# Row-seeding drone

**Who needs it, and why**
Rice growers and their contractors sow into wet paddy mud, where tractor drills bog down. Drones that scatter seed leave no rows to weed between. They need a battery multirotor that sows in straight rows.

**What it must do**
- Hopper of 32 L; payload of 30 kg
- Eight air-blown rows, 250 mm apart
- Sow 30 to 150 kg of rice per hectare at 3 m/s; take seed of 0.5 to 6 mm
- Hover for 6 minutes with full payload, with a fifth of the charge left
- Have lift enough to land with full payload if one rotor fails

**Limits**
- At most 3.0 m across the propellers
- Folded by one person, with no loose parts, onto a van floor of 2.3 x 1.2 m
- At most 42 kg with battery, without seed
- Hard landings on field banks with a full hopper
- Rain, mud, strong sun, 0 to 40 °C

**In the field**
- Battery change without tools
- Seed path opened for cleaning with hand tools

**Must fit**
- The 14-cell pack that customers own: 52 V, 28 Ah, 230 x 270 x 77 mm, 10 kg, with contacts underneath and a ledge 8 mm wide and 7 mm high on each side

**Business**
- 50 machines a year
- Cost aim: 14,000 euros each without battery, with tooling spread over three years
- Our shop has welding, lathes, routers, presses, printers, mills, saws, a sheet laser and electronics assembly. Suppliers offer castings, composites, mouldings, forgings, extrusions, gears, springs and coatings.

## Design

**Loads to design for**

I estimate the machine at 37 kg with battery. With 30 kg of payload it takes off at 67 kg, or 657 N. I load each motor mount with 220 N, and assume 10 g for a hard landing. A row covers 0.25 m x 3 m/s, so each outlet must give 135 to 675 g/min.

**Lifting 67 kg inside 3 m**

1. *Six rotors on an 1,800 mm circle.* Four rotors cannot hold level after one fails. Eight fit 3.0 m with 808 mm discs, but two more arms, motors and controllers go against the cost aim. With six, the rotor opposite a failed one idles, and four give 4 x 207 = 828 N against 657 N. The blades sweep 869 mm, leaving 31 mm between discs.

2. *Direct-drive outrunners.* A gearbox would add a wearing part in mud. Hover needs about 4.2 N·m at 3,000 r/min against 4.5 N·m rated; full thrust needs 7.9 N·m against 8 N·m peak. Two 6001 bearings carry each shaft. Hover draws about 9.4 kW, or 181 A at 52 V.

3. *Folding blades of glass-filled nylon.* Each pulls an estimated 3.8 kN at full thrust. A hardened 12 mm sleeve, seated in hub and cover plate, takes that pull, so the M6 bolt only clamps.

**Eight equal rows**

4. *Eight cells side by side.* One central tank would be compact, but its outer hoses would run 875 mm almost level and seed could settle in them. Here each 4 L cell funnels straight into its own meter. The price is a hopper 2.0 m long that does not fold.

5. *Fluted wheels on two half-shafts.* Each 60 mm wheel has 16 flutes of 0.90 mL. Counting on 0.85 mL of seed in each, a turn gives 13.6 mL. With paddy at 0.6 kg/L, the range takes 17 to 83 r/min; the gearmotors reach 100. The flutes twist by one pitch, so the flow has no gaps. The wheel is 18.9 mm wide in a chamber of 19.2 mm, so pushed aside it leaves 0.3 mm. At 18.7 mm it would leave 0.5 mm, as wide as the finest seed. It is therefore printed wider, and its faces are turned true to suit the housing as moulded. Soft wipers strike off the flutes, so no seed is crushed against a hard edge. Rated torque of 1.5 N·m gives each of four wheels 12.5 N at its rim. Eight separate motors would need eight drivers and encoders.

6. *One blower.* It is sized for 35 L/s at 2.4 kPa: 84 W of air power, against 0.15 N·m x 3,142 rad/s = 471 W at the shaft. Each row gets 4.4 L/s, which leaves its 13 mm nozzle at 33 m/s. The air enters in a ring round the falling seed.

**Hanging a 2 m hopper from a small body**

7. *The cells become a beam.* The legs hold the hopper's rails 185 mm from the middle, so 815 mm overhangs each side. The cells are bolted wall to wall, and a strap along their rear top edge takes the pull. Hopper and payload weigh about 37 kg; at 10 g the overhang gives about 600 N·m. The strap lies 94 mm above the rails' middle and carries 6.4 kN, or 330 MPa through its bolt holes. 7075 holds about 500.

8. *Two plates 40 mm apart.* The 220 N at a mount acts 632 mm beyond the middle of a side root's screws. Over the plates' 42.3 mm spacing that is 3.3 kN in each plate. Bonded to fourteen walls, the upper one buckles only at a calculated 3.5 times that.

**Arms that fold without weakening**

9. *Upward fold, with a screwed sleeve.* The hopper blocks a downward fold of the side arms, so all six fold upward. A plain hinge would carry the 123 N·m of those 220 N on its pins. Instead a captive sleeve with an M40 x 1.5 thread splints both barrels. Even taking 130 N·m alone at its thread relief, it sees 61 MPa; 6061 yields at about 275 and endures about 95. Nine turns and then a slide, 80 mm in all, free the hinge. A sprung pin locks the folded arm.

10. *7075 tube, 34.9 x 1.2 mm.* Carbon tubes of the same section would save 0.39 kg over six arms. Sawn metal tube serves the cost aim better. At 220 N the tube sees 98 MPa where it leaves its spigot, against about 500 at yield and 160 in fatigue.

**Current and signals**

11. The pack drops between flared posts onto a floating socket, and two quarter-turn latches hold it. A magnet in each latch's foot works a Hall switch glued under the top plate, which needs no hole there; the flight controller bars take-off until both latches are shut. A thermistor on each of the socket's contacts reports to it too. If the rated 300 A warms a contact by 50 K, hover warms it by 50 x (181 / 300)² = 18 K, to 58 °C on a day of 40 °C; at 85 °C the controller calls a landing. That limit is to be tested with a worn contact. Two 25 mm² leads in half loops let the socket move. Each arm carries two 6 mm² leads and a CAN pair through an open channel in the hinge, with slack in the tube. One CAN bus serves the motors, another the seeder, so a seeder fault cannot silence a rotor. The seeder's leads dip before their box, so rain drips off.

**What 50 machines a year pays for**

- *Moulded:* cell and meter halves (400 of each a year), blades (300 of each hand), wipers and nozzles. Eight shapes repay their moulds. They need draft; the cells' necks and the meters' inlets and outlets also lean 3 degrees where the mould shuts.
- *Printed in nylon powder:* 26 shapes, including tees, clamps, ducts and meter wheels. This avoids 26 moulds and allows crossing bores and twisted flutes.
- *Filament-printed:* motor-mount covers in ASA.
- *Laser-cut:* flat 7075 body sheets with tabs and slots, so no bending tools.
- *Sawn from stock tube:* arms, legs, skids and rails; all but the rails are drilled in jigs.
- *Turned or milled:* arm joints, hubs, shafts, motor parts and the meter wheels' faces, with bearing seats cut in one chucking.
- *Routed:* the two ASA lids.
- *Bought:* motor cores, controllers, gearmotors, bearings, hinges, seals and electronics.

**Order of assembly**

1. Fit electronics and arm roots to the bottom plate; add walls; bond on the top plate with its latch switches.
2. Screw the leg sockets and the battery socket's tray on from below.
3. Hinge on the arms, add the sleeves, then clamp on the finished drives.
4. Build the seeder from its air tee outward: tubes, shafts, meters, cells, rails, lids.
5. Slide seeder and cross bars up two legs; push the other legs through; plug in the blower; add the skids.
6. Fit propellers, hatch and battery. Calibrate the feed by weighing.

For cleaning, each nozzle pulls off and the meter's outer half slides along the air tube.

**Against the brief**

- Hopper 32 L: met; about 31.5 L lies level with the lip, and the other 0.5 L needs 2 mm more height, under lids that rise 67 mm.
- Payload 30 kg: met for lift, 6 x 207 = 1,242 N against 657 N. Missed for dry paddy, since 32 L holds only 19 kg of it; 30 kg needs seed of 0.94 kg/L. Is 19 kg a flight enough, or should the hopper grow to 30 / 0.6 = 50 L?
- Eight rows at 250 mm: met.
- 30 to 150 kg/ha: met by calculation; feed to be tested.
- Seed of 0.5 to 6 mm: to be tested.
- Hover 6 minutes: met by calculation, 28 Ah x 0.8 / 181 A = 7.4 minutes.
- One rotor out: lift met for a short descent, 828 N at close to peak torque; blades fit for that thrust missed; control to be tested.
- 3.0 m across: met, 2,669 mm.
- Van floor: hopper and skids take 2,013 x 816 mm; how six folded propellers nest, and whether one person can fold the arms alone, is to be tested. No loose parts: met, though two small screws in each sleeve need a key.
- 42 kg: met at the estimated 37 kg; to be weighed.
- Hard landing, rain, mud, sun and temperature: to be tested. For landing, the strap's 6.4 kN must first be worked out at its bolt holes in the ASA cells.
- Battery change without tools: met.
- Cleaning with hand tools: met.
- Pack fit: met for the case, with 0.4 mm play each side. The place of its contacts and the current it can give are assumed, and must be asked of the buyer.
- 14,000 euros: not costed; parts, hours and tooling over 150 machines must be added up. Stock tube, flat sheet, few moulds and six drives serve it.

Trade-offs I accept, except where I name a change:

- At low seed rates the battery empties before the hopper.
- Peak motor torque has almost no margin, and hover torque only 7%, both on estimates. This stays open: torque and winding heat must be measured at 40 °C, and a stronger motor fitted if either passes its rating.
- Full thrust puts an estimated 48 MPa at a blade's hole and 44 in its neck, above the 35 to 40 that damp nylon endures, so it is for short bursts. A thrown blade can kill, so this is a need missed. Eye and neck must be enlarged, and the hub with them, until full thrust stays below 35 MPa; the hole alone needs about 48 / 35 = 1.4 times the section. Both sections have to be worked out, with a hub, sleeves and bolts to suit and a root that doesn't sink in the mould. Then the blades must be spin-tested damp and at 40 °C; all that adds weight.
- All power passes one socket. If it fails in flight the machine falls. The latch switches and the thermistors on its contacts make that less likely, but there is no second path. The hazard is not settled: a second pair of contacts would change the customers' pack, so I have to ask the buyer whether it can have one.
- The roots of the small ribs on the cells are still sharp; they must be rounded before the moulds are cut.

The model that follows still shows the weak blades and the propeller hubs that fit them. It can't be released for flight until both are put right.

design.py (build123d, millimetres) builds the pieces and their assembly, and ends with product, the parts list, where each made piece names the folder of its shop programs. Its other words: bodies: what moves as one, the first standing still; joins: how the copies of a body hold; joints: a tree, each at 0 in the pose drawn; stops: copies that meet at the end of a range; followers: pushed along until they touch; cables: drawn only; order: each copy with the way it comes from, and how far; show: about six seconds of the product at work; carries: the load of its use; yearly: how many are made in a year; spec: the ratings, loads, sizes and flows of such a product; drives: what moves each axis; tools: tool points with their payload; balances: it walks, flies, swims or balances. Part 1 of 5:

FILE: design.py
"""Six-rotor row-seeding drone: 32 L hopper, eight air-blown outlets. x runs along the hopper, y aft, z up."""
import functools
import math
from bisect import bisect
from collections import defaultdict
from contextlib import contextmanager

from build123d import *


def sin(degrees):
    return math.sin(math.radians(degrees))


def cos(degrees):
    return math.cos(math.radians(degrees))


def tan(degrees):
    return math.tan(math.radians(degrees))


# ---------------------------------------------------------------- sizes: fasteners
PITCH = {3: 0.5, 4: 0.7, 5: 0.8, 6: 1.0}
CLEAR = {3: 3.4, 4: 4.5, 5: 5.5, 6: 6.6}
TAPPING_PILOT, TAPPING_CLEAR, SMALL_PILOT = 2.3, 3.2, 1.7  # for thread-forming screws of 2.9 mm, and of 2.2 mm
CLINCH = {3: (4.2, 6.3, 1.5), 4: (5.4, 7.9, 2)}  # self-clinching nuts: hole, diameter and height
DRAFT = 1  # degrees, on moulded bosses and housings
SHUT_OFF = 3  # degrees, on the open ends of mouldings, where cavity and core shut on each other
SEAL_LEAD_IN = 20  # degrees, on the ends and mouths that an O-ring passes (ISO 3601-2)

# ---------------------------------------------------------------- sizes: body
MOTOR_CIRCLE_R, ARM_Z, ARMS = 900, 620, 6
SIDE_ROOT_R, SLANT_ROOT_R = 290, 330  # outer faces of the arm roots
PLATE_T, DECK_GAP = 2.28, 40  # the top plate bears 3.3 kN from each arm; bonded to the walls, it buckles at 3.5 times that
FLOOR_Z, CEILING_Z = ARM_Z - DECK_GAP / 2, ARM_Z + DECK_GAP / 2
BELLY_Z, ROOF_Z = FLOOR_Z - PLATE_T, CEILING_Z + PLATE_T
END_WALL_X, END_WALL_Y, SIDE_WALL_X, WALL_AT_ROOT = 102, 160, 163, 19
PLATE_MARGIN, EAR_HALF, WALL_TRIM = 4.5, 24, 0.95
TAB_L, TAB_PLAY = 16, 0.2
HATCH_W, HATCH_L, HATCH_Y, HATCH_LAP, HATCH_T, GASKET_T = 208, 170, -10, 12, 1.52, 1  # under the battery, wide enough to reach every plug
HATCH_SCREWS = [(side * x, HATCH_Y + y) for side in (-1, 1) for x, y in [*(((HATCH_W + HATCH_LAP) / 2, y) for y in (-70, 0, 70)), *((42, end * (HATCH_L + HATCH_LAP) / 2) for end in (-1, 1))]]
BATTERY_W, BATTERY_L, BATTERY_H, GUIDE_FLOOR = 230, 270, 77, 6
BATTERY_Z = ROOF_Z + GUIDE_FLOOR
GUIDE_Y, GUIDE_SCREW_X, GUIDE_PLAY, GUIDE_WALL, GUIDE_LIP_H, GUIDE_POST_H, GUIDE_FLARE = 144, (-95, 0, 95), 0.4, 4, 5, 20, (3, 6)
LATCH_X, LATCH_Y, LATCH_W, LATCH_FOOT_D, LATCH_TURN, LEDGE_W, LEDGE_H = 137, -35, 16, 18, 90, 8, 7
LATCH_FLOOR, LATCH_SCREW, LATCH_PAD, LATCH_SQUEEZE = 2, (-4, -17), (6, 2), 0.4  # its rubber pad presses the battery down with about 35 N
PLUNGER_D, PLUNGER_L, PLUNGER_COLLAR, PLUNGER_BALL_D, PLUNGER_STROKE = 8, 9, (8.5, 1), 6.5, 1.9  # the latch's detent
PLUNGER_X, PLUNGER_Z, DETENT_R, DETENT_HALF_ANGLE = 9.4, 7.5, 6.8, 50  # its ball stands 1.2 deep in a vee of the latch's foot
LATCH_BUSH = (4.3, 8, 20)  # the screw clamps the bush, and the latch turns on it
LATCH_MAGNET, LATCH_MAGNET_X, LATCH_SWITCH = (2, 4), -6.6, ((-16.8, -4.8), (-2.5, 2.5), (-3, 0))  # while the latch is shut, its magnet stands over a Hall switch under the top plate
SPACERS = [(x, sy * GUIDE_Y) for sy in (-1, 1) for x in GUIDE_SCREW_X] + [(sx * LATCH_X, LATCH_Y) for sx in (-1, 1)]
SOCKET_Y, SOCKET, SOCKET_NOSE, SOCKET_FLOAT, SOCKET_GASKET_T = 110, (68, 28, 33), (40, 16, 21), 1.5, 3.2  # the battery's socket floats on four rubber mounts
SOCKET_LEAD_D, SOCKET_LEAD_BEND = 10, 30  # each of its leads lies in a half loop, so that it follows the pack
TRAY_OPENING, TRAY_Z = (100, 34), BELLY_Z - GASKET_T  # the socket stands on a tray under this opening, and is changed from below
TRAY_SCREWS = [(side * x, SOCKET_Y + y) for side in (-1, 1) for x, y in [((TRAY_OPENING[0] + HATCH_LAP) / 2, 0), *((30, end * (TRAY_OPENING[1] + HATCH_LAP) / 2) for end in (-1, 1))]]
SOCKET_FEET = [(sx * 29, sy * 7) for sx in (-1, 1) for sy in (-1, 1)]
MAST_X, MAST_D, MAST_H, MAST_COLLAR, ANTENNA_D, ANTENNA_H, FOOT_T, COAX_X, COAX_HOLE = 243, 26, 67, (28, 18), 24, 35, 4, 239, 9.5
FOOT_SLEEVE = (5.3, 8, FOOT_T)  # a root's screw clamps this, not the nylon foot
WHIP_X, WHIP_Y, WHIP_D, WHIP_L, SMA_D, SMA_PITCH, SMA_L = 145, 135, 10, 110, 6.35, 0.7, 9  # the radio's two antennas hang ahead of the rear legs
PUCK_D, PUCK_H, PUCK_Z, STRUT_D, STRUT_WALL, STRUT_SLOPE = 70, 12, 720, 6.35, 1, 30
LAMP_W, LAMP_H, LAMP_T, LAMP_SCREW_X, LAMP_Z, LENS_D, LENS_PITCH = 100, 30, 13, 56, ARM_Z + 2, 18, 23
LAMP_GLAND = (5.8, 4)  # takes its lead through the wall

# electronics between the plates
HUB_Y, HUB_BOARD, HUB_BOARD_T, HUB_STANDOFF, BOARD_CORNER_R = 25, (150, 100), 2, 10, 2
HUB_HOLES = [(sx * 45, sy * 43) for sx in (-1, 1) for sy in (-1, 1)]
HUB_TOP_Z = FLOOR_Z + HUB_STANDOFF + HUB_BOARD_T
PLUG_L, PLUG_W, PLUG_H, PLUG_PIN_X, PLUG_PIN_Y, PLUG_PIN_D = 40, 21, 11, 7.5, 5.5, 4.4  # XT90, mated
ARM_PLUGS = [(62, -8, 0), (62, 21, 0), (-62, 21, 180), (-62, -8, 180), (-62, -37, 180), (62, -37, 0)]  # x, y on the board, and the way it faces
PAYLOAD_PLUG, CONVERTER_PLUG = (-24, -37, -90), (24, -37, -90)
LATCHED_Y, LATCHED_PITCH, LATCHED_PEG = -41, 3, (4.32, 3)  # the flight controller's Micro-Fit 3.0 plug: its front pins, and its peg's distance and hole
TERMINAL_X, TERMINAL_Y, TERMINAL_W, TERMINAL_H, TERMINAL_PIN_D = 13, 24, 18, 15, 2
TERMINAL_PINS = [(x, y) for x in (-6, -2, 2, 6) for y in (-6, -2, 2, 6)]
CONTROLLER_Y, CONTROLLER, DAMPER_H = -108, (86, 56, 20), 8
CONTROLLER_FEET = [(sx * 35, sy * 21) for sx in (-1, 1) for sy in (-1, 1)]
SOCKET_Z = TRAY_Z + DAMPER_H
MODULE, MODULE_SCREW_Y = (44, 56, 16), 20
MODULES = {"Converter": (74, -95, 0), "Radio": (-74, -95, 0), "RTK receiver": (-93, 105, 0)}
GROMMET_HOLE, PLUG_HOLE, LEAD_D, THIN_LEAD_D = 16, 24, 4, 2.6
PAYLOAD_LEADS = [(5, 2.6, 0), (4, -3.1, 0)]  # to the seeder: diameter and place in their grommets
PAYLOAD_PORT, CAMERA_PORT, RADAR_PORT, PUCK_PORT, PUCK_PORT_D = (-68, -142), (-143, -125), (75, 110), (138, -228), 6

# ---------------------------------------------------------------- sizes: arm, measured outward from the root's face
ARM_TUBE_D, ARM_TUBE_WALL = 34.925, 1.2
ROOT_L, ROOT_W, CORE_BORE, CABLE_BORE, ROOT_CORE_X, KNUCKLE_CORE_X = 44, 44, 25, 14, 14, 86
ROOT_SCREW_X, ROOT_SCREW_Y, ROOT_THREAD_L = (-8, -36), 16.5, 11
LOCK_THREAD_D, LOCK_PITCH, LOCK_THREAD_X = 40, 1.5, (6, 16)  # M40 x 1.5 on the root
BARREL_D, PIN_X, PIN_ROOM, SHOULDER_X, SPIGOT_END_X = 37.95, 50, 15, 100, 147
NECK_X, BUTT_X = PIN_X - PIN_ROOM, PIN_X + PIN_ROOM  # both barrels stand back from the hinge, so that the leads turn on a radius of 15; the root's tongue butts on the knuckle
LINER = (12, CABLE_BORE, 16)  # rubber, in the cable bore on each side of the fold
ARM_LEADS = [(4.6, 2.5, -1.8), (4.6, -2.5, -1.8), (2.6, 0, 2.6)]  # plus, minus and the CAN pair: diameter, and place across and above the axis
HARNESS_BUSH = (CORE_BORE + 0.4, 12, 2)  # grips the leads, and is drawn with them into the root's inner end
TUBE_PIN, TUBE_PIN_X = (3, 4), 125  # clocks the tube on the knuckle
SEAL = (38, 3)  # O-ring, between the root's face and the sleeve
PIN_D, PIN_L, PIN_SEAT_D, PIN_EYE_D = 6, 12, 5.98, 6.03  # two dowels on the arm's axis, one each side of the leads: fast in the knuckle's ears, free in the tongue
TONGUE_W, FORK_W, EAR_REACH, CHEEK_R, STOP_BLEND_R = 21, 21.2, PIN_ROOM - 0.5, 9.5, 8.5
CHANNEL_W, CHANNEL_FLOOR_Z, CHANNEL_R = LINER[0], -5.2, 5  # the leads' way through the tongue
FOLD_ANGLE = 105
STOP_ANGLE = (180 - FOLD_ANGLE) / 2  # two flat faces meet at the fold's end, 19 to 31 from the pins
CATCH_D, CATCH_L, CATCH_COLLAR, CATCH_PIN, CATCH_STROKE = 8, 16, (8.6, 1.1), (5.9, 9), 3.3  # a sprung pin in the tongue locks the folded arm until a finger presses it
CATCH_R, CATCH_ANGLE, CATCH_HOLE_D, CATCH_DISH_D, CATCH_DISH_Y = 13.5, -50, 6.35, 14, 12.4
CATCH_AT, CATCH_HOLE_AT = ((PIN_X + CATCH_R * cos(angle), CATCH_R * sin(angle)) for angle in (CATCH_ANGLE, CATCH_ANGLE - FOLD_ANGLE))  # x and z in the tongue, and in the ear
SLEEVE_D, SLEEVE_NOSE_D, SLEEVE_X, SLEEVE_BORE, SLEEVE_NOSE_BORE, SLEEVE_TRAVEL = 45, 41.5, (2.6, 88, 104, 127), 38, 35.6, 80
FLUTES, FLUTE_D, FLUTE_DEPTH, FLUTE_END_X, SLEEVE_SCREW_X = 12, 15.875, 0.7, 76, (110, 121)
SPIGOT_D = ARM_TUBE_D - 2 * ARM_TUBE_WALL - 0.3  # leaves a line of epoxy in any drawn tube
# turned outlines as (x, diameter), from the free end
DRILL_POINT = (CORE_BORE - CABLE_BORE) / 2 / tan(59)
ROOT_NOSE = [(BUTT_X, BARREL_D - 1), (BUTT_X - 0.5, BARREL_D), (LOCK_THREAD_X[1], BARREL_D), (LOCK_THREAD_X[1] - 1, LOCK_THREAD_D), (0, LOCK_THREAD_D)]
ROOT_ROOM = [(-ROOT_L, CORE_BORE + 2), (1 - ROOT_L, CORE_BORE), (ROOT_CORE_X, CORE_BORE), (ROOT_CORE_X + DRILL_POINT, CABLE_BORE)]
KNUCKLE_OUTSIDE = [(SPIGOT_END_X, SPIGOT_D - 2), (SPIGOT_END_X - 1, SPIGOT_D), (SHOULDER_X, SPIGOT_D), (SHOULDER_X, BARREL_D - 0.6), (SHOULDER_X - 0.3, BARREL_D), (PIN_X - EAR_REACH, BARREL_D)]
KNUCKLE_ROOM = [(SPIGOT_END_X, CORE_BORE + 2), (SPIGOT_END_X - 1, CORE_BORE), (KNUCKLE_CORE_X, CORE_BORE), (KNUCKLE_CORE_X - DRILL_POINT, CABLE_BORE)]
SLEEVE_OUTSIDE = [(SLEEVE_X[3], SLEEVE_NOSE_D - 1.6), (SLEEVE_X[3] - 0.8, SLEEVE_NOSE_D), (SLEEVE_X[2], SLEEVE_NOSE_D), (SLEEVE_X[1], SLEEVE_D), (SLEEVE_X[0], SLEEVE_D)]
SLEEVE_RELIEF_X, SLEEVE_RELIEF_D = (LOCK_THREAD_X[1], LOCK_THREAD_X[1] + 4), LOCK_THREAD_D + 0.4

# ---------------------------------------------------------------- sizes: drive, from the motor's axis at the arm's height
MOUNT_X, MOUNT_HALF, DECK_Z, DECK_T, MOUNT_BOTTOM_Z = (-56, 22), 28, 2, 4, -26
POCKET_X, POCKET_HALF, POCKET_R = (-50, 20), 23, 5
END_WALL_TOP_Z, END_WALL_R = 22, 14
CLAMP_D, CLAMP_END_X, CLAMP_BORE, KEEL_Z, KEEL_HALF = 42, -94, 35, -29, 7
CLAMP_BAND_H, CLAMP_BAND_W = 0.8, 6  # a raised band at each end of the clamp
PANEL_X, PANEL_Z, PANEL_R, PANEL_DEPTH = (-25, 5), (-22, -4), 3.3, 1  # sunk in each side, between the ribs
SLIT_W, SLIT_END_X, NOTCH_H, CLAMP_SCREW_X, CLAMP_SCREW_Z, CLAMP_SEAT_Y, CLAMP_SEAT_D = 3.175, -60, 5, (-86, -68), -23.5, 6, 7.5
KEY_SCREW_X, KEY_SEAT_Y = sum(CLAMP_SCREW_X) / 2, CLAMP_D / 2 - 0.4  # its tip stands in a hole of the tube
LEAD_HOLE_D, LEAD_HOLE_Z, PHASE_HOLE_D, VENT_R, VENTS = 14, -9.5, 12, 36, 6
RIB_D, RIB_BLEND_R, RIB_THREAD_L = 9, 3.5, 8
RIBS = [(x, sy * 27.5) for x in (-34, 14) for sy in (-1, 1)]
COVER_T, COVER_WALL, NOSE_R, GUARD_R, GUARD_TOP_Z, LIP_R, LIP_T = 4, 2, 56, 50, 19, 66, 3
WINDOW_X, WINDOW_Z, WINDOW_FRAME = (26, 36), (-22, -4), (2, 0.8)
NOSE_SEAM, GUARD_HOLE_D, GUARD_HOLE_Y, GUARD_HOLE_Z = (1, 0.6), 3.4, 23.5, 13.5  # a seam round the nose at the deck's height, and a hole in each top corner of the guard
DRAIN_X, DRAIN_D = -40, 3  # in the cover's floor
ESC_X, ESC_Z, ESC_STEP = (-26, 18), (-25.5, -5), (-6, -15)  # its five sealed sockets lie under the step
ESC_PLUG_PITCH, ESC_PLUG_Z, BULLET, BULLET_BOOT = 9, -20, (5.5, 8), (7.6, 11.5)  # each lead ends in a bullet plug whose boot seals on its socket
PHASE_LEAD_D, PHASE_CIRCLE = 4, 5.6  # in the rubber bush that closes the deck's hole
BASE_PILOT_D, BASE_D, BASE_DISC_Z, BASE_HUB_D, STATOR_Z, TOWER_D, TOWER_TOP_Z, BASE_SCREW_CIRCLE = 34, 92, 6, 53, 10.5, 36, 31, 44
BASE_SLOTS, BASE_SLOT_W, BASE_SLOT_R, BASE_SLOT_DEPTH = 24, 6.35, 45, 2  # under the rim of the base
MOTOR_BEARING = (12, 28, 8)  # 6001
JOURNAL_D, BELL_SEAT_D, BEARING_SEAT_D = 11.99, 12.03, 27.985  # g5, s6 and N7
BEARING_SPACER = (12.1, 16, TOWER_TOP_Z - 2 * MOTOR_BEARING[2])  # as long as the shoulders lie apart
SHAFT_END_Z = 0.3  # short of the lower bearing, so that the end screw clamps the inner rings
STATOR_D, STATOR_H, STATOR_SLOTS, MAGNETS = 86, 18, 36, 42
RING_D, RING_BORE, RING_Z = 94, 87, (8, 29.5)
BELL_D, BELL_Z, BELL_COVER_T, BELL_SLOTS, BELL_SLOT_W, BELL_SLOT_DEPTH, BELL_WINDOW_R, BELL_WINDOW_D = 96, (27, 32, 39), 1.52, 12, 11, 3.5, 30, 9
SHAFT_HEAD_D, SHAFT_HEAD_H, HUB_SCREW_CIRCLE = 18, 4, 30
BASE_OUTSIDE = [(TOWER_TOP_Z, TOWER_D - 1.05), (TOWER_TOP_Z - 0.5, TOWER_D - 0.05), (STATOR_Z, TOWER_D - 0.05), (STATOR_Z, BASE_HUB_D), (BASE_DISC_Z, BASE_HUB_D), (BASE_DISC_Z, BASE_D - 1), (BASE_DISC_Z - 0.5, BASE_D), (DECK_Z, BASE_D)]
BASE_PILOT = [(0, BASE_PILOT_D - 1.05), (0.5, BASE_PILOT_D - 0.05), (DECK_Z, BASE_PILOT_D - 0.05)]
BASE_BORE = 24
BASE_UPPER_SEAT = [(TOWER_TOP_Z, MOTOR_BEARING[1] + 0.8), (TOWER_TOP_Z - 0.4, BEARING_SEAT_D), (TOWER_TOP_Z - MOTOR_BEARING[2], BEARING_SEAT_D), (TOWER_TOP_Z - MOTOR_BEARING[2], BASE_BORE)]
BASE_LOWER_SEAT = [(0, MOTOR_BEARING[1] + 0.8), (0.4, BEARING_SEAT_D), (MOTOR_BEARING[2], BEARING_SEAT_D), (MOTOR_BEARING[2], BASE_BORE)]
BELL_ROOM = [(BELL_Z[0], RING_D + 0.05), (RING_Z[1], RING_D + 0.05), (RING_Z[1], RING_BORE + 2), (BELL_Z[1], RING_BORE + 2), (BELL_Z[1], MOTOR_BEARING[0])]
SHAFT_OUTSIDE = [(SHAFT_END_Z, MOTOR_BEARING[0] - 1), (SHAFT_END_Z + 0.5, JOURNAL_D), (BELL_Z[1], JOURNAL_D), (BELL_Z[1], BELL_SEAT_D), (BELL_Z[2], BELL_SEAT_D),
                 (BELL_Z[2], SHAFT_HEAD_D - 0.05), (BELL_Z[2] + SHAFT_HEAD_H, SHAFT_HEAD_D - 0.05)]
SHAFT_THREAD_L = 11
SHAFT_WASHER = (5.3, 15, 1.2)  # ISO 7093 M5

# ---------------------------------------------------------------- sizes: propeller, 34 x 11 inch
HUB_Z, HUB_T, HUB_L, HUB_W, HUB_TOWER_L, HUB_PLATE_T, PIVOT_X = BELL_Z[2] + BELL_COVER_T, 10, 92, 34, 29, 3.42, 36
BLADE_EYE_D, BLADE_EYE_T, BLADE_LAND = 41, 11.4, 0.8  # 3.8 kN of pull at full thrust gives 48 MPa at the hole and 44 in the neck, hover 27 and 26
GATE_FLAT = 0.4  # on the eye's inner end, where the gate is cut off
BLADE_BUSH, BLADE_WASHER, BLADE_SPRING, BLADE_SPRING_GAP = (12.05, 16, 10), (12.2, 30, 0.5), (13, 24, 0.5), 0.8  # the gap leaves the wave washer room when the nylon swells
BLADE_PIVOT, PIVOT_SEAT_D, PIVOT_SEAT_DEPTH = (6.1, 12, 16), 12.02, 1.4  # a hardened sleeve, seated in hub and plate: it bears the pull, and its bolt only clamps
HUB_TOWER_H = BLADE_EYE_T + 2 * BLADE_WASHER[2] + BLADE_SPRING_GAP
PLATE_SEAT_DEPTH = BLADE_PIVOT[2] - HUB_TOWER_H - PIVOT_SEAT_DEPTH
BLADE_Z = HUB_Z + HUB_T + BLADE_WASHER[2] + BLADE_EYE_T / 2
# x from the pivot; y of the leading and the trailing edge; their heights; thickness. The shank lies on the line of the blade's pull.
BLADE_ROWS = [(-19.5, 6, -6, 0, 0, 4), (-16, 12.5, -12.5, 0, 0, 7), (-8, 18.5, -18.5, 0, 0, 9.2), (3, 20, -20, 0, 0, 10), (15, 20, -20, 0, 0, 10),
              (28, 20, -23, 1.5, -1.5, 8.6), (44, 20.5, -33, 4, -7, 7), (65, 21.5, -51, 6, -17, 6.2), (91, 23, -58, 6, -21, 5.8), (138, 22, -54, 5, -14, 5),
              (213, 19, -45, 4.5, -7, 4), (303, 15, -36, 4.5, -2, 3), (373, 10, -28, 3.5, -0.5, 2.2), (398, 5, -22, 3, 0.5, 1.6)]
CHORD_MARKS = (0, 0.04, 0.13, 0.28, 0.5, 0.72, 0.9, 1)
# Round-floored grooves keep the thick root from sinking. They lie in the top, which the lift presses, and along the pull: one wraps the bush like a strap,
# three start beyond it, and each runs out on a long radius. The underside is whole
CORE_W, CORE_FLOOR_Z, CORE_STRAP_R, CORE_STARTS, CORE_RUN_R = 2.4, -1.6, 14, [(8.5, -7.5), (12, 0), (8.5, 7.5)], 220
PROP_TURN = (93, -78, 82, 84, 91, -92)

# ---------------------------------------------------------------- sizes: landing gear, measured down the leg from the belly
LEG_X, LEG_Y, LEG_SPLAY, LEG_D, BAR_D, GEAR_WALL = 140, 203, 14, 25.4, 22.225, 1.2
SKID_L, SKID_Z, CROSS_BAR_Z = 816, 16.5, 275
LEG_SOCKET_L, LEG_SOCKET_FLOOR, LEG_SOCKET_BOLT = 48, 16, 37
LEG_FLANGE_D, LEG_FLANGE_W, LEG_FLANGE_T, LEG_FLANGE_STEP, LEG_FLANGE_SCREW = 62, 46, 5, 20, (9, 24.5)  # its screws go in from below, into clinch nuts
TEE_D, BRANCH_D, TEE_L, BRANCH_L, TEE_STOP, TEE_PLAY = 33, 30, 58, 50, 16, 0.2
HANGER_BOLT, BRANCH_BOLT, CROSS_TEE_L, CROSS_BAR_STOP = 23.5, 37, 44, 19
HANGER_L, HANGER_BRANCH_L, GUSSET_X, GUSSET_T = 64, 58, 8, 3  # the gussets carry the full hopper through a landing of 10 g
PINCH_X, PINCH_Z, PINCH_HALF = 18.5, 11, 8
LEG_SOCKET_OUTSIDE = [(-LEG_SOCKET_L, TEE_D - 1.6), (0.8 - LEG_SOCKET_L, TEE_D), (-28, TEE_D), (-8, 39), (-8, LEG_FLANGE_D), (6, LEG_FLANGE_D)]
LEG_SOCKET_ROOM = [(-LEG_SOCKET_L, LEG_D + 1.7), (0.8 - LEG_SOCKET_L, LEG_D + 0.1), (-LEG_SOCKET_FLOOR, LEG_D + 0.1)]
RADAR, RADAR_DROP = (64, 64, 16), 19  # behind the blower
RADAR_SCREWS = [(sx * 24, sy * 17) for sx in (-1, 1) for sy in (-1, 1)]

# ---------------------------------------------------------------- sizes: seeder, heights from the floor
ROWS, ROW_PITCH = 8, 250
ROW_X = [(k - (ROWS - 1) / 2) * ROW_PITCH for k in range(ROWS)]
METER_Z, NECK_Z, SHOULDER_Z, LIP_Z = 233, (266, 274), 383, 461
CELL_HALF, CELL_WALL, CELL_DRAFT, CELL_CORNER_R, CELL_FRONT_Y, RIDGE_Y, LID_SLOPE = ROW_PITCH / 2, 2, 0.6, 10, -92, -12, 40
CELL_REAR_Y = 43  # gives 32 litres at the lip
CELL_FILLET = 1.5  # where two walls meet in an inside corner
LIP_CORNER_R, LIP_BLEND = 3, 14  # the front corners fill out toward the lip, so that no seed falls between two cells
CELL_BOLTS = [(-65, 440), (20, 440)]  # y and z in the side walls
TIE_Z, TIE_W, TIE_PAD = 510.5, 14, 16  # a strap along the top of the rear walls bears the pull of the overhanging cells
ROOF_FLAT, ROOF_FALL = 20, 14  # the roof behind the ridge sheds rain
RIDGE_Z = LIP_Z + (RIDGE_Y - CELL_FRONT_Y) * tan(LID_SLOPE)
NECK_HALF, NECK_Y, SEAM_T, SEAM_W, SEAM_BOSS_D, SEAM_BOSS_L = 11.7, (-32, 22), 3, 3.5, 8, 7
NECK_SCREW_Z, NECK_SCREW_X, NECK_SCREW_Y, NECK_BOSS = 269.5, -5, 12, (6.6, 3.5)  # two screws hang each meter on its cell: one in front, and one in the right side
RAIL_D, RAIL_WALL, RAIL_L, RAIL_OFF, RAIL_Z = 12.7, 1, 1846, 10.5, (402, 431)
RAIL_Y, RAIL_MID_Z = (CELL_FRONT_Y - RAIL_OFF, CELL_REAR_Y + RAIL_OFF), sum(RAIL_Z) / 2
RAIL_SCREW_X, RAIL_SCREW_Z, RAIL_CLAMP_W, RAIL_CLAMP_T, RAIL_TIE_X, RAIL_TIE_T = 9, (-26.5, 0, 26.5), 28, 10, 17, 4.76
RAIL_HALF = (RAIL_Z[1] - RAIL_Z[0]) / 2
LID_L, LID_T, LID_X, LID_SPAN, LID_OPEN = 998, 2, 500, (-2, 107), 100  # span: down the slope from the ridge
LID_TAB = (60, 18)  # for two fingers
HINGE_L, HINGE_LEAF, HINGE_R, HINGE_S, HINGE_HOLE_OFF, HINGE_HOLE_X = 20, 19, 2, 103.7, 15, 5  # one on each front rail clamp; its pin lies over the lip, so that the open lid ends in the mouth
LID_BEVEL, LID_LAND = 30, 0.2  # under the lid's lower edge, which rolls round on the lip
HORN_T, HORN_REACH = 3, (8, 18)  # the open lid leans on two horns of each clamp
KEEPER, MAGNET, MAGNET_X, MAGNET_S, RIDGE_LIP = (28, 10, 0.91), (6, 3), 9, 5.5, (11, 4)  # under the lid's upper edge
AIR_Y, AIR_Z, AIR_TUBE_D, AIR_TUBE_WALL, AIR_TUBE_X, AIR_PORT_D, AIR_PORT_ANGLE = -68, 229, 44.45, 1.5, (70, 908), 14, 44
COLLAR_D, COLLAR_HALF, END_CAP_L = 50, 22, 10
COLLAR_SCREW_X, END_CAP_SCREW_X = 13, 5.5  # opposite the ports; a collar screw's tip stands in the tube, and sets the meter's place and angle
COLLAR_RIB_R, COLLAR_RIB_W, COLLAR_BAND = 28, 7, (52.4, 8)  # the rib takes that screw's thread; a band runs round the seam
TEE_SCREW_X = 85  # a like screw holds each tube in the tee
# Round flutes, each twisted by one pitch, so that the next begins to pour as the last ends: 0.85 mL each and 13.6 a turn
WHEEL_D, WHEEL_W, POCKETS, POCKET_D, POCKET_DEPTH = 60, 18.9, 16, 10, 6  # printed wider, then faced to 0.3 less than the chamber, which keeps out the finest seed
WHEEL_HOLES, WHEEL_HOLE_D, WHEEL_HOLE_CIRCLE, WHEEL_LEAD_IN_D = 5, 9, 26, 9.2
METER_SHAFT_D, METER_SHAFT_FLAT, METER_SHAFT_X = 7.938, 2.5, (93, 893)  # ground 5/16 inch bar
METER_BEARING = (8, 16, 5)  # 688, a sliding fit on the shaft
CHAMBER_R, CHAMBER_HALF, METER_WALL, METER_SEAT_D, METER_SEAT_L = 39, 9.6, 2.6, 15.96, 5.3  # no hard wall comes within 8 mm of the wheel's rim
METER_FILLET = 1.5  # round the chamber's floor and the bearing's boss
COLLAR_SEAL, COLLAR_SEAL_D, COLLAR_SEAL_L = (44, 1.5), AIR_TUBE_D + 2.2, 2.3  # an O-ring in each end of a collar, and of the tee
AIR_TUBE_LEAD_IN = 1.6  # its length on both ends of the tube, over which those rings go
AIR_TUBE_END_D = AIR_TUBE_D - 2 * AIR_TUBE_LEAD_IN * tan(SEAL_LEAD_IN)
# A soft wiper on each side of the inlet strikes the pockets off, whichever way the wheel turns
WIPER_ANGLES, WIPER_W, WIPER_T, WIPER_R, WIPER_BEAD_R, WIPER_BEAD_D, SHOE_T, SHOE_ANGLE = (-55, 40), 19, 3, 30.3, 45, 5.5, 2.2, 50
METER_SCREWS, METER_BOSS_D, NUT_SEAT = [(-46, 20), (40.5, 22), (33, -32.5), (-20, -69)], 10.5, (5.7, 2.5)  # a seat takes a head or a nut
# from the wheel's axis down, as (z, diameter)
OUTLET_OUTSIDE = [(-38, 35.5), (-46, 35.5), (-48, 32), (-64, 32), (-72, 28.6), (-81, 22.5), (-82, 21.5), (-83.2, 21.5), (-84.2, 22.55), (-90, 22.3), (-92, 21.3)]  # the nozzle snaps into its groove
OUTLET_ROOM = [(-37, 0), (-39, 19), (-41.9, 26), (-42.1, 31.2), (-45.1, 31.2), (-45.2, 27.5), (-64, 27.5), (-69, 24.4), (-72.5, 24.4), (-81, 19), (-92, 19)]
VENTURI_OUTSIDE = [(-72, 22), (-48, 22), (-45, 26), (-45, 31), (-42.2, 31)]
VENTURI_ROOM = [(-42.2, 26), (-48, 20), (-72, 20)]  # passes 2.5 L of rice a minute by its weight alone; the wheel gives 1.4 at most
NOZZLE_OUTSIDE = [(-81, 27.5), (-83, 27.4), (-87, 25.2), (-93, 25), (-106, 17.4), (-162, 15.4)]
NOZZLE_ROOM = [(-81, 22.8), (-82.2, 21.6), (-83.15, 21.6), (-84.15, 22.6), (-92, 22.35), (-105.5, 15), (-162, 13)]
GEARMOTOR_D, GEARMOTOR_X, GEARMOTOR_SHAFT, GEARMOTOR_SCREW_Z, LUG_T = 28, (4, 68), (6, 18), 10, 4
MOTOR_FOOT, MOTOR_FOOT_Y, MOTOR_FOOT_SCREW = (24, 48), -38, (-9, 19)  # each gearmotor's bracket is screwed to the tee from behind
COUPLING_D, COUPLING_X, COUPLING_SCREW_X = 25, (75, 105), (80, 100)
SENSOR_D, SENSOR_H, SENSOR_X, SENSOR_Z = 28, 12, 30, 335

# ---------------------------------------------------------------- sizes: blower, measured aft from its flange
BLOWER_Y, BLOWER_Z, FLANGE_D, FLANGE_T, FAN_BORE, FAN_WALL, BLOWER_L = -262, 335, 114, 6, 76.2, 3, 82
GUARD_SQUARE, GUARD_WIRE, GUARD_RINGS = 71.5, 1.6, (84, 70, 56, 42, 28)  # guard of an 80 mm fan
IMPELLER_D, IMPELLER_HUB_D, IMPELLER_Y, IMPELLER_BLADES = 75, 46, (12, 28), 9
IMPELLER_ROWS = [(20, 19, 25), (30, 22, 18), (39, 23, 14)]  # radius, chord and angle: flat blades for 2.4 kPa at 35 L/s
FAN_MOTOR_D, FAN_MOTOR_Y, FAN_MOTOR_SCREW_X, FAN_LEAD_Y, VANES = 28, (34, 74), 9.5, 60, 5
BOX, BOX_Y, BOX_Z, BOX_WALL, BOX_FLOOR, BOX_SCREW_X = (106, 60, 36), 37, 59, 3, 2.5, 20
BOX_POSTS, BOX_POST_D = [(sx * 48, sy * 25) for sx in (-1, 1) for sy in (-1, 1)], 10
BOX_RIM, BOX_GASKET_T, BOX_COLLAR = (5, 2), 2, (5.5, 1.4)  # the lid is screwed down onto four collars, and squeezes a foam gasket by 30 %
FAN_LEAD_D, FAN_LEAD_SEAL, FAN_LEAD_SEAT = 3.6, (9, 6), 5  # the box's floor presses this rubber round the lead, against the blower's air
BOX_TAB, FLANGE_SCREW_X, FLANGE_SCREW_Z = (60, 6, 12), 25, 52  # a tab under the box stands behind the top of the flange
SEED_BOARD, SEED_BOARD_Y, SEED_BOARD_Z, SEED_BOARD_T = (86, 40), -4, 7, 1.6
SEED_BOARD_HOLES = [(sx * 39, sy * 16) for sx in (-1, 1) for sy in (-1, 1)]
SEED_SOCKET_X = {"left motor": -25, "left sensor": -12, "servo": 0, "right sensor": 12, "right motor": 25}
SINK_WINDOW, SINK_Y, FAN_ESC = (84, 22), -8, (86, 26, 11)
SADDLE_HALF, SADDLE_SCREWS = (28, 20), [(sx * 21, sy * 15.5) for sx in (-1, 1) for sy in (-1, 1)]
DUCT_ANGLE, DUCT_END_BORE, BRANCH_TOP, BRANCH_SEAT = 60, 45, 52, 42
DUCT_CORD, DUCT_GLAND, DUCT_SOCKET_L = 3, (2.4, 3.5), 10  # O-rings at both ends of the duct; depth and width of their seats
DUCT_LEAD_IN, DUCT_STEP, DUCT_SHOULDER = 2, 2.2, 4  # a step as long as the mouth's lead-in backs each ring; its height, and that of the shoulder behind it
DUCT_SEAL_DEPTH = DUCT_LEAD_IN + DUCT_GLAND[1] / 2
AIR_TEE_HALF, AIR_TEE_BELLY_D = 101, 58
CAMERA_Y, CAMERA_Z, CAMERA_LUG_X, CAMERA_LUG_Y, CAMERA_PLATE_Z, POD_X, SERVO_CHEEK_X, IDLE_CHEEK_X = -250, 254, 26, 17, (14, 17), (-9, 32), (-16, -11), (32.5, 38)
SERVO_Y, SERVO_SCREW_Y, LENS_X = (-6, 17), (-8.5, 19.5), 12


# ================================================================ features
def rod(d, start, end, mode=Mode.ADD):
    """A cylinder between two points."""
    way = Vector(end) - Vector(start)
    add(Solid.make_cylinder(d / 2, way.length, Plane(start, z_dir=way)), mode=mode)


def bore(d, start, end):
    rod(d, start, end, Mode.SUBTRACT)


def block(x, y, z, mode=Mode.ADD):
    """A box between two values of x, of y and of z."""
    add(Solid.make_box(abs(x[1] - x[0]), abs(y[1] - y[0]), abs(z[1] - z[0]), Plane((min(x), min(y), min(z)))), mode=mode)


def both(half):
    return -half, half


def tap_depths(d, length):
    """How deep the tap and its drill go for a blind thread of that length."""
    return length, length + 3 * PITCH[d]


def tapped(d, mouth, way, length, blind=True):
    """A tapped hole: the thread at its major diameter, and the drilled end below it."""
    mouth, way = Vector(mouth), Vector(way)
    bore(d, mouth, mouth + way * length)
    if blind:
        bore(d - PITCH[d], mouth, mouth + way * tap_depths(d, length)[1])


def outline(points, plane=Plane.XY, radius=0):
    """A sketch through these corners."""
    with BuildSketch() as sketch:
        with BuildLine():
            Polyline(*points, close=True)
        make_face()
        if radius:
            fillet(sketch.vertices(), radius)
    return plane * sketch.sketch


def turned(rows, axis=Axis.Z, mode=Mode.ADD):
    """Revolves rows of (place along the axis, diameter) as a solid body."""
    rows = [(rows[0][0], 0), *(row for row in rows if row[1]), (rows[-1][0], 0)]
    if axis == Axis.Z:
        section = outline([(d / 2, at) for at, d in rows], Plane.XZ)
    elif axis == Axis.X:
        section = outline([(at, d / 2) for at, d in rows])
    else:
        section = outline([(d / 2, at) for at, d in rows])
    revolve(section, axis, mode=mode)


def groove(d, x, width):
    """A turned groove about x, down to that diameter."""
    with BuildSketch(Plane.YZ.offset(x)) as ring:
        Circle(d)
        Circle(d / 2, mode=Mode.SUBTRACT)
    extrude(ring.sketch, width, mode=Mode.SUBTRACT)


def circle_points(diameter, count, start=0):
    return [(diameter / 2 * cos(start + 360 * k / count), diameter / 2 * sin(start + 360 * k / count)) for k in range(count)]


def disc(d, at=(0, 0), plane=Plane.XY):
    """A sketch of one circle."""
    with BuildSketch(plane) as sketch:
        with Locations(at):
            Circle(d / 2)
    return sketch.sketch


def make_tube(d, wall, length, cross_holes=(), hole_d=CLEAR[5]):
    """A sawn tube from z = 0 up, drilled across along y."""
    with BuildPart() as tube:
        with BuildSketch():
            Circle(d / 2)
            Circle(d / 2 - wall, mode=Mode.SUBTRACT)
        extrude(amount=length)
        for z in cross_holes:
            bore(hole_d, (0, -d, z), (0, d, z))
    return tube.part


# ================================================================ body
def root_radius(arm):
    return SLANT_ROOT_R if arm % 3 else SIDE_ROOT_R


def at_root(arm, x, y):
    """A point given along and across an arm from its root's face, in the plan of the body."""
    r, angle = root_radius(arm) + x, 360 / ARMS * arm
    return r * cos(angle) - y * sin(angle), r * sin(angle) + y * cos(angle)


def wall_lines():
    """The middle lines of the walls in the rear right quarter."""
    cheek = (END_WALL_X, END_WALL_Y), at_root(1, -ROOT_L, WALL_AT_ROOT)
    ear_end = at_root(0, -ROOT_L, WALL_AT_ROOT)
    waist = SIDE_WALL_X, ear_end[1] + math.sqrt(math.dist(*cheek) ** 2 - (ear_end[0] - SIDE_WALL_X) ** 2)
    return {"end": ((-END_WALL_X, END_WALL_Y), cheek[0]), "cheek": cheek, "side": (at_root(1, -ROOT_L, -WALL_AT_ROOT), waist), "ear": (waist, ear_end)}


def wall_length(kind):
    return math.dist(*wall_lines()[kind]) - 2 * WALL_TRIM


def wall_spots(kind):
    """Middle and heading of each wall of that kind."""
    (x0, y0), (x1, y1) = wall_lines()[kind]
    mirrors = [(1, -1), (1, 1)] if kind == "end" else [(1, 1), (-1, 1), (-1, -1), (1, -1)]
    return [(sx * (x0 + x1) / 2, sy * (y0 + y1) / 2, math.degrees(math.atan2(sy * (y1 - y0), sx * (x1 - x0)))) for sx, sy in mirrors]


def tab_slots():
    """Middle and heading of the slot for each tab."""
    return [(x + s * cos(heading), y + s * sin(heading), heading) for kind in wall_lines() for x, y, heading in wall_spots(kind) for s in both(wall_length(kind) / 4)]


def body_plan():
    """The outline of both plates, with the slots for the walls' tabs and the holes that they share."""
    waist = wall_lines()["ear"][0]
    quarter = [at_root(0, -0.5, EAR_HALF), at_root(0, -ROOT_L, EAR_HALF), (waist[0] + PLATE_MARGIN, waist[1] + 3), at_root(1, -ROOT_L, -EAR_HALF), at_root(1, -0.5, -EAR_HALF),
               at_root(1, -0.5, EAR_HALF), at_root(1, -ROOT_L, EAR_HALF), (END_WALL_X - 3.5, END_WALL_Y + PLATE_MARGIN)]
    rear = quarter + [(-x, y) for x, y in reversed(quarter)]
    with BuildSketch() as plan:
        Polygon(*rear, *[(x, -y) for x, y in reversed(rear)], align=None)
        fillet(plan.vertices(), 3)
        with Locations(*[Pos(x, y) * Rot(0, 0, heading) for x, y, heading in tab_slots()]):
            Rectangle(TAB_L + TAB_PLAY, PLATE_T + TAB_PLAY, mode=Mode.SUBTRACT)
        with Locations(*[at_root(arm, x, y) for arm in range(ARMS) for x in ROOT_SCREW_X for y in both(ROOT_SCREW_Y)]):
            Circle(CLEAR[5] / 2, mode=Mode.SUBTRACT)
        with Locations(*SPACERS):
            Circle(CLEAR[4] / 2, mode=Mode.SUBTRACT)
    return plan.sketch


LEG_SOCKET_SCREWS = [(sx * LEG_X + x, sy * LEG_Y + y) for sx in (-1, 1) for sy in (-1, 1) for x in both(LEG_FLANGE_SCREW[0]) for y in both(LEG_FLANGE_SCREW[1])]
MODULE_SCREWS = [(x - s * sin(turn), y + s * cos(turn)) for x, y, turn in MODULES.values() for s in both(MODULE_SCREW_Y)]
DAMPERS = [(x, CONTROLLER_Y + y) for x, y in CONTROLLER_FEET], [(x, SOCKET_Y + y) for x, y in SOCKET_FEET]
ELECTRONICS_SCREWS = [(x, HUB_Y + y) for x, y in HUB_HOLES] + MODULE_SCREWS
LATCH_SCREWS = [(side * (LATCH_X + LATCH_SCREW[0]), LATCH_Y + side * LATCH_SCREW[1]) for side in (-1, 1)]


def make_bottom_plate():
    with BuildPart() as plate:
        extrude(body_plan(), PLATE_T)
        with BuildSketch():
            with Locations((0, SOCKET_Y)):
                RectangleRounded(*TRAY_OPENING, 5)
        extrude(amount=PLATE_T, mode=Mode.SUBTRACT)
        with Locations(*LEG_SOCKET_SCREWS):
            Hole(CLINCH[4][0] / 2)
        with Locations(*TRAY_SCREWS):
            Hole(CLINCH[3][0] / 2)
        with Locations(*ELECTRONICS_SCREWS, *DAMPERS[0]):
            Hole(CLEAR[3] / 2)
        with Locations(CAMERA_PORT, RADAR_PORT):
            Hole(GROMMET_HOLE / 2)
        with Locations(PAYLOAD_PORT):
            Hole(PLUG_HOLE / 2)  # passes the seeder's XT90
        with Locations(*[(x, WHIP_Y) for x in both(WHIP_X)]):
            Hole(6.5 / 2)  # SMA bulkhead
    return plate.part


def make_top_plate():
    with BuildPart() as plate:
        extrude(body_plan(), PLATE_T)
        with BuildSketch():
            with Locations((0, HATCH_Y)):
                RectangleRounded(HATCH_W, HATCH_L, 15)
            with Locations((0, SOCKET_Y)):
                RectangleRounded(SOCKET_NOSE[0] + 2 * SOCKET_FLOAT, SOCKET_NOSE[1] + 2 * SOCKET_FLOAT, 3 + SOCKET_FLOAT)
        extrude(amount=PLATE_T, mode=Mode.SUBTRACT)
        with Locations(*HATCH_SCREWS, *LATCH_SCREWS):
            Hole(CLINCH[3][0] / 2)
        with Locations((-COAX_X, 0), (COAX_X, 0)):
            Hole(COAX_HOLE / 2)  # passes an SMA plug
        with Locations(PUCK_PORT):
            Hole(PUCK_PORT_D / 2)
    return plate.part


def make_hatch(gasket=False):
    with BuildPart() as hatch:
        with BuildSketch():
            RectangleRounded(HATCH_W + 2 * HATCH_LAP, HATCH_L + 2 * HATCH_LAP, 15 + HATCH_LAP)
            if gasket:
                RectangleRounded(HATCH_W, HATCH_L, 15, mode=Mode.SUBTRACT)
        extrude(amount=GASKET_T if gasket else HATCH_T)
        with Locations(*[(x, y - HATCH_Y) for x, y in HATCH_SCREWS]):
            Hole(CLEAR[3] / 2)
    return hatch.part


def make_socket_tray(gasket=False):
    with BuildPart() as tray:
        with BuildSketch():
            RectangleRounded(*(size + 2 * HATCH_LAP for size in TRAY_OPENING), HATCH_LAP)
            if gasket:
                RectangleRounded(*TRAY_OPENING, 5, mode=Mode.SUBTRACT)
        extrude(amount=GASKET_T if gasket else PLATE_T)
        with Locations(*[(x, y - SOCKET_Y) for x, y in TRAY_SCREWS], *([] if gasket else SOCKET_FEET)):
            Hole(CLEAR[3] / 2)
    return tray.part


def make_socket_gasket():
    """Foam, squeezed between the socket's shoulder and the top plate."""
    with BuildPart() as gasket:
        with BuildSketch():
            RectangleRounded(SOCKET_NOSE[0] + 12, SOCKET_NOSE[1] + 12, 6)
            RectangleRounded(*SOCKET_NOSE[:2], 3, mode=Mode.SUBTRACT)
        extrude(amount=SOCKET_GASKET_T)
    return gasket.part


def make_wall(kind, lamp=False):
    """A wall lying flat, with two tabs on each long edge."""
    length = wall_length(kind)
    with BuildPart() as wall:
        with BuildSketch():
            Rectangle(length, DECK_GAP)
            with GridLocations(length / 2, 1, 2, 1):
                Rectangle(TAB_L, DECK_GAP + 2 * PLATE_T)
        extrude(amount=PLATE_T)
        if lamp:
            with Locations((0, LAMP_Z - ARM_Z)):
                Hole((LAMP_GLAND[0] + 0.2) / 2)
                with GridLocations(2 * LAMP_SCREW_X, 1, 2, 1):
                    Hole(CLEAR[3] / 2)
    return wall.part


def make_battery_guide():
    """The battery stands on its floor. The flared corner posts have it in place before it reaches its socket."""
    half, edge, top = BATTERY_W / 2 + GUIDE_PLAY, BATTERY_L / 2 + GUIDE_PLAY - GUIDE_Y, GUIDE_FLOOR + GUIDE_POST_H
    out, back = half + GUIDE_WALL, edge + GUIDE_WALL
    flare = lambda at: [(at - 1, top - GUIDE_FLARE[1]), (at, top - GUIDE_FLARE[1]), (at + GUIDE_FLARE[0], top), (at - 1, top)]
    with BuildPart() as guide:
        with BuildSketch():
            with Locations((0, -7)):
                Rectangle(2 * out, 26)
            with Locations(*[(x, -18) for x in both(out - 10)]):
                RectangleRounded(20, 24, 3)
        extrude(amount=GUIDE_FLOOR)
        for side in (-1, 1):
            block((side * (half - 55), side * half), (edge, back), (GUIDE_FLOOR, GUIDE_FLOOR + GUIDE_LIP_H))
            post = [(half - 16, edge), (half, edge), (half, -27), (out, -27), (out, back), (half - 16, back)]
            extrude(outline([(side * x, y) for x, y in post], Plane.XY.offset(GUIDE_FLOOR)), GUIDE_POST_H, dir=(0, 0, 1))
            extrude(outline([(side * x, z) for x, z in flare(half)], Plane.XZ.offset(-edge - GUIDE_FLARE[0])), 30, dir=(0, -1, 0), mode=Mode.SUBTRACT)
        extrude(outline(flare(edge), Plane.YZ), half, both=True, mode=Mode.SUBTRACT)
        with Locations(*[(x, 0) for x in GUIDE_SCREW_X]):
            Hole(CLEAR[4] / 2)
    return guide.part


LATCH_PAD_X, LATCH_NOSE_Z = BATTERY_W / 2 + LEDGE_W / 2 - LATCH_X, GUIDE_FLOOR + LEDGE_H + LATCH_PAD[1] - LATCH_SQUEEZE

BALL_X = DETENT_R + PLUNGER_BALL_D / 2 / sin(DETENT_HALF_ANGLE)


def make_battery_latch():
    """Its nose, toward -x, turns over the battery's ledge. Its foot has two vees, in which the plunger clicks shut and open."""
    top, flank = LATCH_BUSH[2] - 0.1, 3 * tan(DETENT_HALF_ANGLE)
    with BuildPart() as latch:
        with BuildSketch(Plane.XY.offset(LATCH_FLOOR)):
            Circle(LATCH_FOOT_D / 2)
            with PolarLocations(DETENT_R, 2, -LATCH_TURN, 2 * LATCH_TURN):
                Polygon((0, 0), (3, -flank), (3, flank), align=None, mode=Mode.SUBTRACT)
        extrude(amount=LATCH_NOSE_Z - LATCH_FLOOR)
        with BuildSketch(Plane.XY.offset(LATCH_NOSE_Z)):
            SlotOverall(2 * (LATCH_X - BATTERY_W / 2 - 0.6), LATCH_W)
        extrude(amount=top - LATCH_NOSE_Z)
        block((8, 19), both(2), (top, top + 8))  # thumb fin
        bore(LATCH_MAGNET[0] + 0.1, (LATCH_MAGNET_X, 0, LATCH_FLOOR), (LATCH_MAGNET_X, 0, LATCH_FLOOR + LATCH_MAGNET[1] + 0.2))
        Hole((LATCH_BUSH[1] + 0.4) / 2)
    return latch.part


def make_latch_base():
    """A lug seats the plunger. One post stops the latch's nose when shut, and its tail when open."""
    half, seat, end = LATCH_W / 2, PLUNGER_X + PLUNGER_COLLAR[1], PLUNGER_X + PLUNGER_L + 1
    with BuildPart() as base:
        extrude(outline([(-half - 5, LATCH_SCREW[1] - 5), (half, LATCH_SCREW[1] - 5), (end + 1, -half - 1), (end + 1, half + 8), (-half - 5, half + 8)], radius=2), LATCH_FLOOR)
        block((-half - 5, -half), (half, half + 6), (0, LATCH_BUSH[2] - 1))
        block((seat, end), both(PLUNGER_D / 2 + 3), (0, PLUNGER_Z + PLUNGER_D / 2 + 2.4))
        bore(PLUNGER_D + 0.15, (seat, 0, PLUNGER_Z), (end, 0, PLUNGER_Z))
        Hole((LATCH_BUSH[1] + 0.2) / 2)
        with Locations(LATCH_SCREW):
            Hole(CLEAR[3] / 2)
    return base.part


def make_antenna_mast():
    """Stands on the side ear, under the two inner screws of the root."""
    screw_x = SIDE_ROOT_R + ROOT_SCREW_X[1] - MAST_X
    with BuildPart() as mast:
        extrude(outline([(-17, -14), (screw_x - 4, -23), (screw_x + 7, -23), (screw_x + 7, 23), (screw_x - 4, 23), (-17, 14)], radius=5), FOOT_T)
        turned([(0, MAST_D), (MAST_H - MAST_COLLAR[1] - 1, MAST_D), (MAST_H - MAST_COLLAR[1], MAST_COLLAR[0]), (MAST_H - 2, MAST_COLLAR[0]), (MAST_H, ANTENNA_D)])
        turned([(0, MAST_D - 5), (MAST_H - 14, MAST_D - 5), (MAST_H - 10, 12), (MAST_H - 10, 16.2), (MAST_H - 0.6, 16.2), (MAST_H, 17.4)], mode=Mode.SUBTRACT)
        with Locations(*[(screw_x, y) for y in both(ROOT_SCREW_Y)]):
            Hole((FOOT_SLEEVE[1] + 0.2) / 2)
    return mast.part


STRUT_FOOT = at_root(5, ROOT_SCREW_X[0], -ROOT_SCREW_Y)  # on the inner front screw of a front root
STRUT_START, STRUT_SEAT_X, STRUT_GRIP = (9, 6), 26, 12  # in the foot: inward and up; in the seat; depth of each socket
STRUT_L = (STRUT_FOOT[0] - STRUT_START[0] - STRUT_SEAT_X) / cos(STRUT_SLOPE)
STRUT_TOP_Z = ROOF_Z + STRUT_START[1] + STRUT_L * sin(STRUT_SLOPE)


def make_strut_foot():
    start, way = Vector(-STRUT_START[0], 0, STRUT_START[1]), Vector(-cos(STRUT_SLOPE), 0, sin(STRUT_SLOPE))
    with BuildPart() as foot:
        with BuildSketch():
            with Locations((-5, 0)):
                SlotOverall(23, 13)
        extrude(amount=FOOT_T)
        rod(STRUT_D + 4, start - way * 1.5, start + way * STRUT_GRIP)
        bore(STRUT_D + 0.2, start, start + way * 30)
        bore(10, (0, 0, FOOT_T), (0, 0, 20))
        Hole((FOOT_SLEEVE[1] + 0.2) / 2)
    return foot.part


def make_puck_seat():
    """A dish for the compass, with a socket for each strut; z = 0 is its top."""
    with BuildPart() as seat:
        turned([(-3, PUCK_D - 14), (0, PUCK_D - 8)])
        block(both(STRUT_SEAT_X + 2), both(3), (-8, 0))
        for side in (-1, 1):
            start, way = Vector(side * STRUT_SEAT_X, 0, STRUT_TOP_Z - PUCK_Z), Vector(side * cos(STRUT_SLOPE), 0, -sin(STRUT_SLOPE))
            rod(STRUT_D + 4, start - way * 2, start + way * STRUT_GRIP)
            bore(STRUT_D + 0.2, start, start + way * 30)
        block(both(40), both(40), (0, 10), Mode.SUBTRACT)
    return seat.part


def make_board(size, thickness, holes):
    with BuildPart() as board:
        with BuildSketch():
            RectangleRounded(*size, BOARD_CORNER_R)
            with Locations(*holes):
                Circle(3.2 / 2, mode=Mode.SUBTRACT)
        extrude(amount=thickness)
    return board.part


def make_hub_board():
    with BuildPart() as board:
        add(make_board(HUB_BOARD, HUB_BOARD_T, HUB_HOLES))
        with Locations(*[Pos(x, y) * Rot(0, 0, turn) * Pos(PLUG_PIN_X, side) for x, y, turn in (*ARM_PLUGS, PAYLOAD_PLUG, CONVERTER_PLUG) for side in both(PLUG_PIN_Y)]):
            Hole(PLUG_PIN_D / 2)
        with Locations(*[(side + x, TERMINAL_Y + y) for side in both(TERMINAL_X) for x, y in TERMINAL_PINS]):
            Hole(TERMINAL_PIN_D / 2)
        with Locations((0, LATCHED_Y - LATCHED_PEG[0])):
            Hole(LATCHED_PEG[1] / 2)
    return board.part


# ================================================================ arm
def fold_relief(side, reach):
    """What comes off the top of the root (-1) or the knuckle (1). It leaves the stop face, a flat, and a round nose that reaches so far past the pins."""
    top = BARREL_D / 2 + 1
    corners = [(top / tan(STOP_ANGLE), top), (CHEEK_R / tan(STOP_ANGLE), CHEEK_R), (-reach, CHEEK_R), (-reach, -1), (-reach - 2, -1), (-reach - 2, top)]
    with BuildSketch(Plane.XZ) as relief:
        add(outline([(PIN_X + side * x, z) for x, z in corners]))
        blend, nose = (relief.vertices().sort_by_distance((PIN_X + side * x, z, 0))[0] for x, z in corners[1:3])
        fillet(blend, STOP_BLEND_R)
        fillet(relief.vertices().sort_by_distance(nose)[0], CHEEK_R)
    return relief.sketch


def make_arm_root():
    with BuildPart() as root:
        block((-ROOT_L, 0), both(ROOT_W / 2), both(DECK_GAP / 2))
        turned(ROOT_NOSE, Axis.X)
        groove(SEAL[0], 0, LOCK_THREAD_X[0])  # the seal's seat and the thread's relief
        turned([*ROOT_ROOM, (NECK_X + 0.5, CABLE_BORE)], Axis.X, Mode.SUBTRACT)
        with BuildSketch(Plane.YZ.offset(NECK_X)):  # the tongue's sides, and the leads' channel
            with GridLocations(TONGUE_W + 10, 1, 2, 1):
                Rectangle(10, BARREL_D)
            with Locations((0, CHANNEL_FLOOR_Z + 20)):
                RectangleRounded(CHANNEL_W, 40, CHANNEL_R)
        extrude(amount=BUTT_X - NECK_X, mode=Mode.SUBTRACT)
        extrude(fold_relief(-1, PIN_ROOM), BARREL_D, both=True, mode=Mode.SUBTRACT)
        bore(PIN_EYE_D, (PIN_X, -BARREL_D, 0), (PIN_X, BARREL_D, 0))
        for d, depth in ((CATCH_D, CATCH_L), CATCH_COLLAR):
            bore(d + 0.1, (CATCH_AT[0], TONGUE_W / 2, CATCH_AT[1]), (CATCH_AT[0], TONGUE_W / 2 - depth - 0.1, CATCH_AT[1]))
        for side in (-1, 1):
            for x in ROOT_SCREW_X:
                for y in both(ROOT_SCREW_Y):
                    tapped(5, (x, y, side * DECK_GAP / 2), (0, 0, -side), ROOT_THREAD_L)
    return root.part


def make_arm_knuckle():
    with BuildPart() as knuckle:
        turned(KNUCKLE_OUTSIDE, Axis.X)
        turned([*KNUCKLE_ROOM, (BUTT_X, CABLE_BORE)], Axis.X, Mode.SUBTRACT)
        block((NECK_X, BUTT_X), both(FORK_W / 2), both(BARREL_D), Mode.SUBTRACT)  # fork
        extrude(fold_relief(1, EAR_REACH), BARREL_D, both=True, mode=Mode.SUBTRACT)
        bore(PIN_SEAT_D, (PIN_X, -BARREL_D, 0), (PIN_X, BARREL_D, 0))
        for d, y in ((CATCH_HOLE_D, 0), (CATCH_DISH_D, CATCH_DISH_Y)):  # the catch's hole, in a dish for the fingertip
            bore(d, (CATCH_HOLE_AT[0], y, CATCH_HOLE_AT[1]), (CATCH_HOLE_AT[0], BARREL_D, CATCH_HOLE_AT[1]))
        bore(TUBE_PIN[0] + 0.1, (TUBE_PIN_X, 0, 0), (TUBE_PIN_X, SPIGOT_D, 0))
    return knuckle.part


def make_lock_sleeve():
    """A union nut: screwed onto the root, its inner shoulder draws the knuckle tight against the butt, and its bore splints the hinge."""
    mouth, end = SLEEVE_X[0], SLEEVE_X[3]
    with BuildPart() as sleeve:
        turned(SLEEVE_OUTSIDE, Axis.X)
        turned([(mouth, LOCK_THREAD_D), (SLEEVE_RELIEF_X[0], LOCK_THREAD_D), (SLEEVE_RELIEF_X[0], SLEEVE_RELIEF_D), (SLEEVE_RELIEF_X[1], SLEEVE_RELIEF_D), (SLEEVE_RELIEF_X[1], SLEEVE_BORE),
                (SHOULDER_X, SLEEVE_BORE), (SHOULDER_X, SLEEVE_NOSE_BORE), (end - 0.5, SLEEVE_NOSE_BORE), (end, SLEEVE_NOSE_BORE + 1)], Axis.X, Mode.SUBTRACT)
        with BuildSketch(Plane.YZ):  # flutes for the hand; open at the mouth
            with PolarLocations((SLEEVE_D + FLUTE_D) / 2 - FLUTE_DEPTH, FLUTES, 180 / FLUTES):
                Circle(FLUTE_D / 2)
        extrude(amount=FLUTE_END_X, mode=Mode.SUBTRACT)
        for x in SLEEVE_SCREW_X:
            tapped(3, (x, 0, -SLEEVE_D / 2), (0, 0, 1), 8, blind=False)
    return sleeve.part


def arm_tube_length(arm):
    return MOTOR_CIRCLE_R + MOUNT_X[0] - root_radius(arm) - SHOULDER_X


def arm_tube_holes(arm):
    """Two holes in line, as (height, diameter): they stand the motor's axis square to the hinge pin."""
    return (TUBE_PIN_X - SHOULDER_X, TUBE_PIN[0] + 0.1), (arm_tube_length(arm) + KEY_SCREW_X - MOUNT_X[0], 3.1)


def make_arm_tube(arm):
    with BuildPart() as tube:
        add(make_tube(ARM_TUBE_D, ARM_TUBE_WALL, arm_tube_length(arm)))
        for z, d in arm_tube_holes(arm):
            bore(d, (0, 0, z), (ARM_TUBE_D, 0, z))
    return tube.part
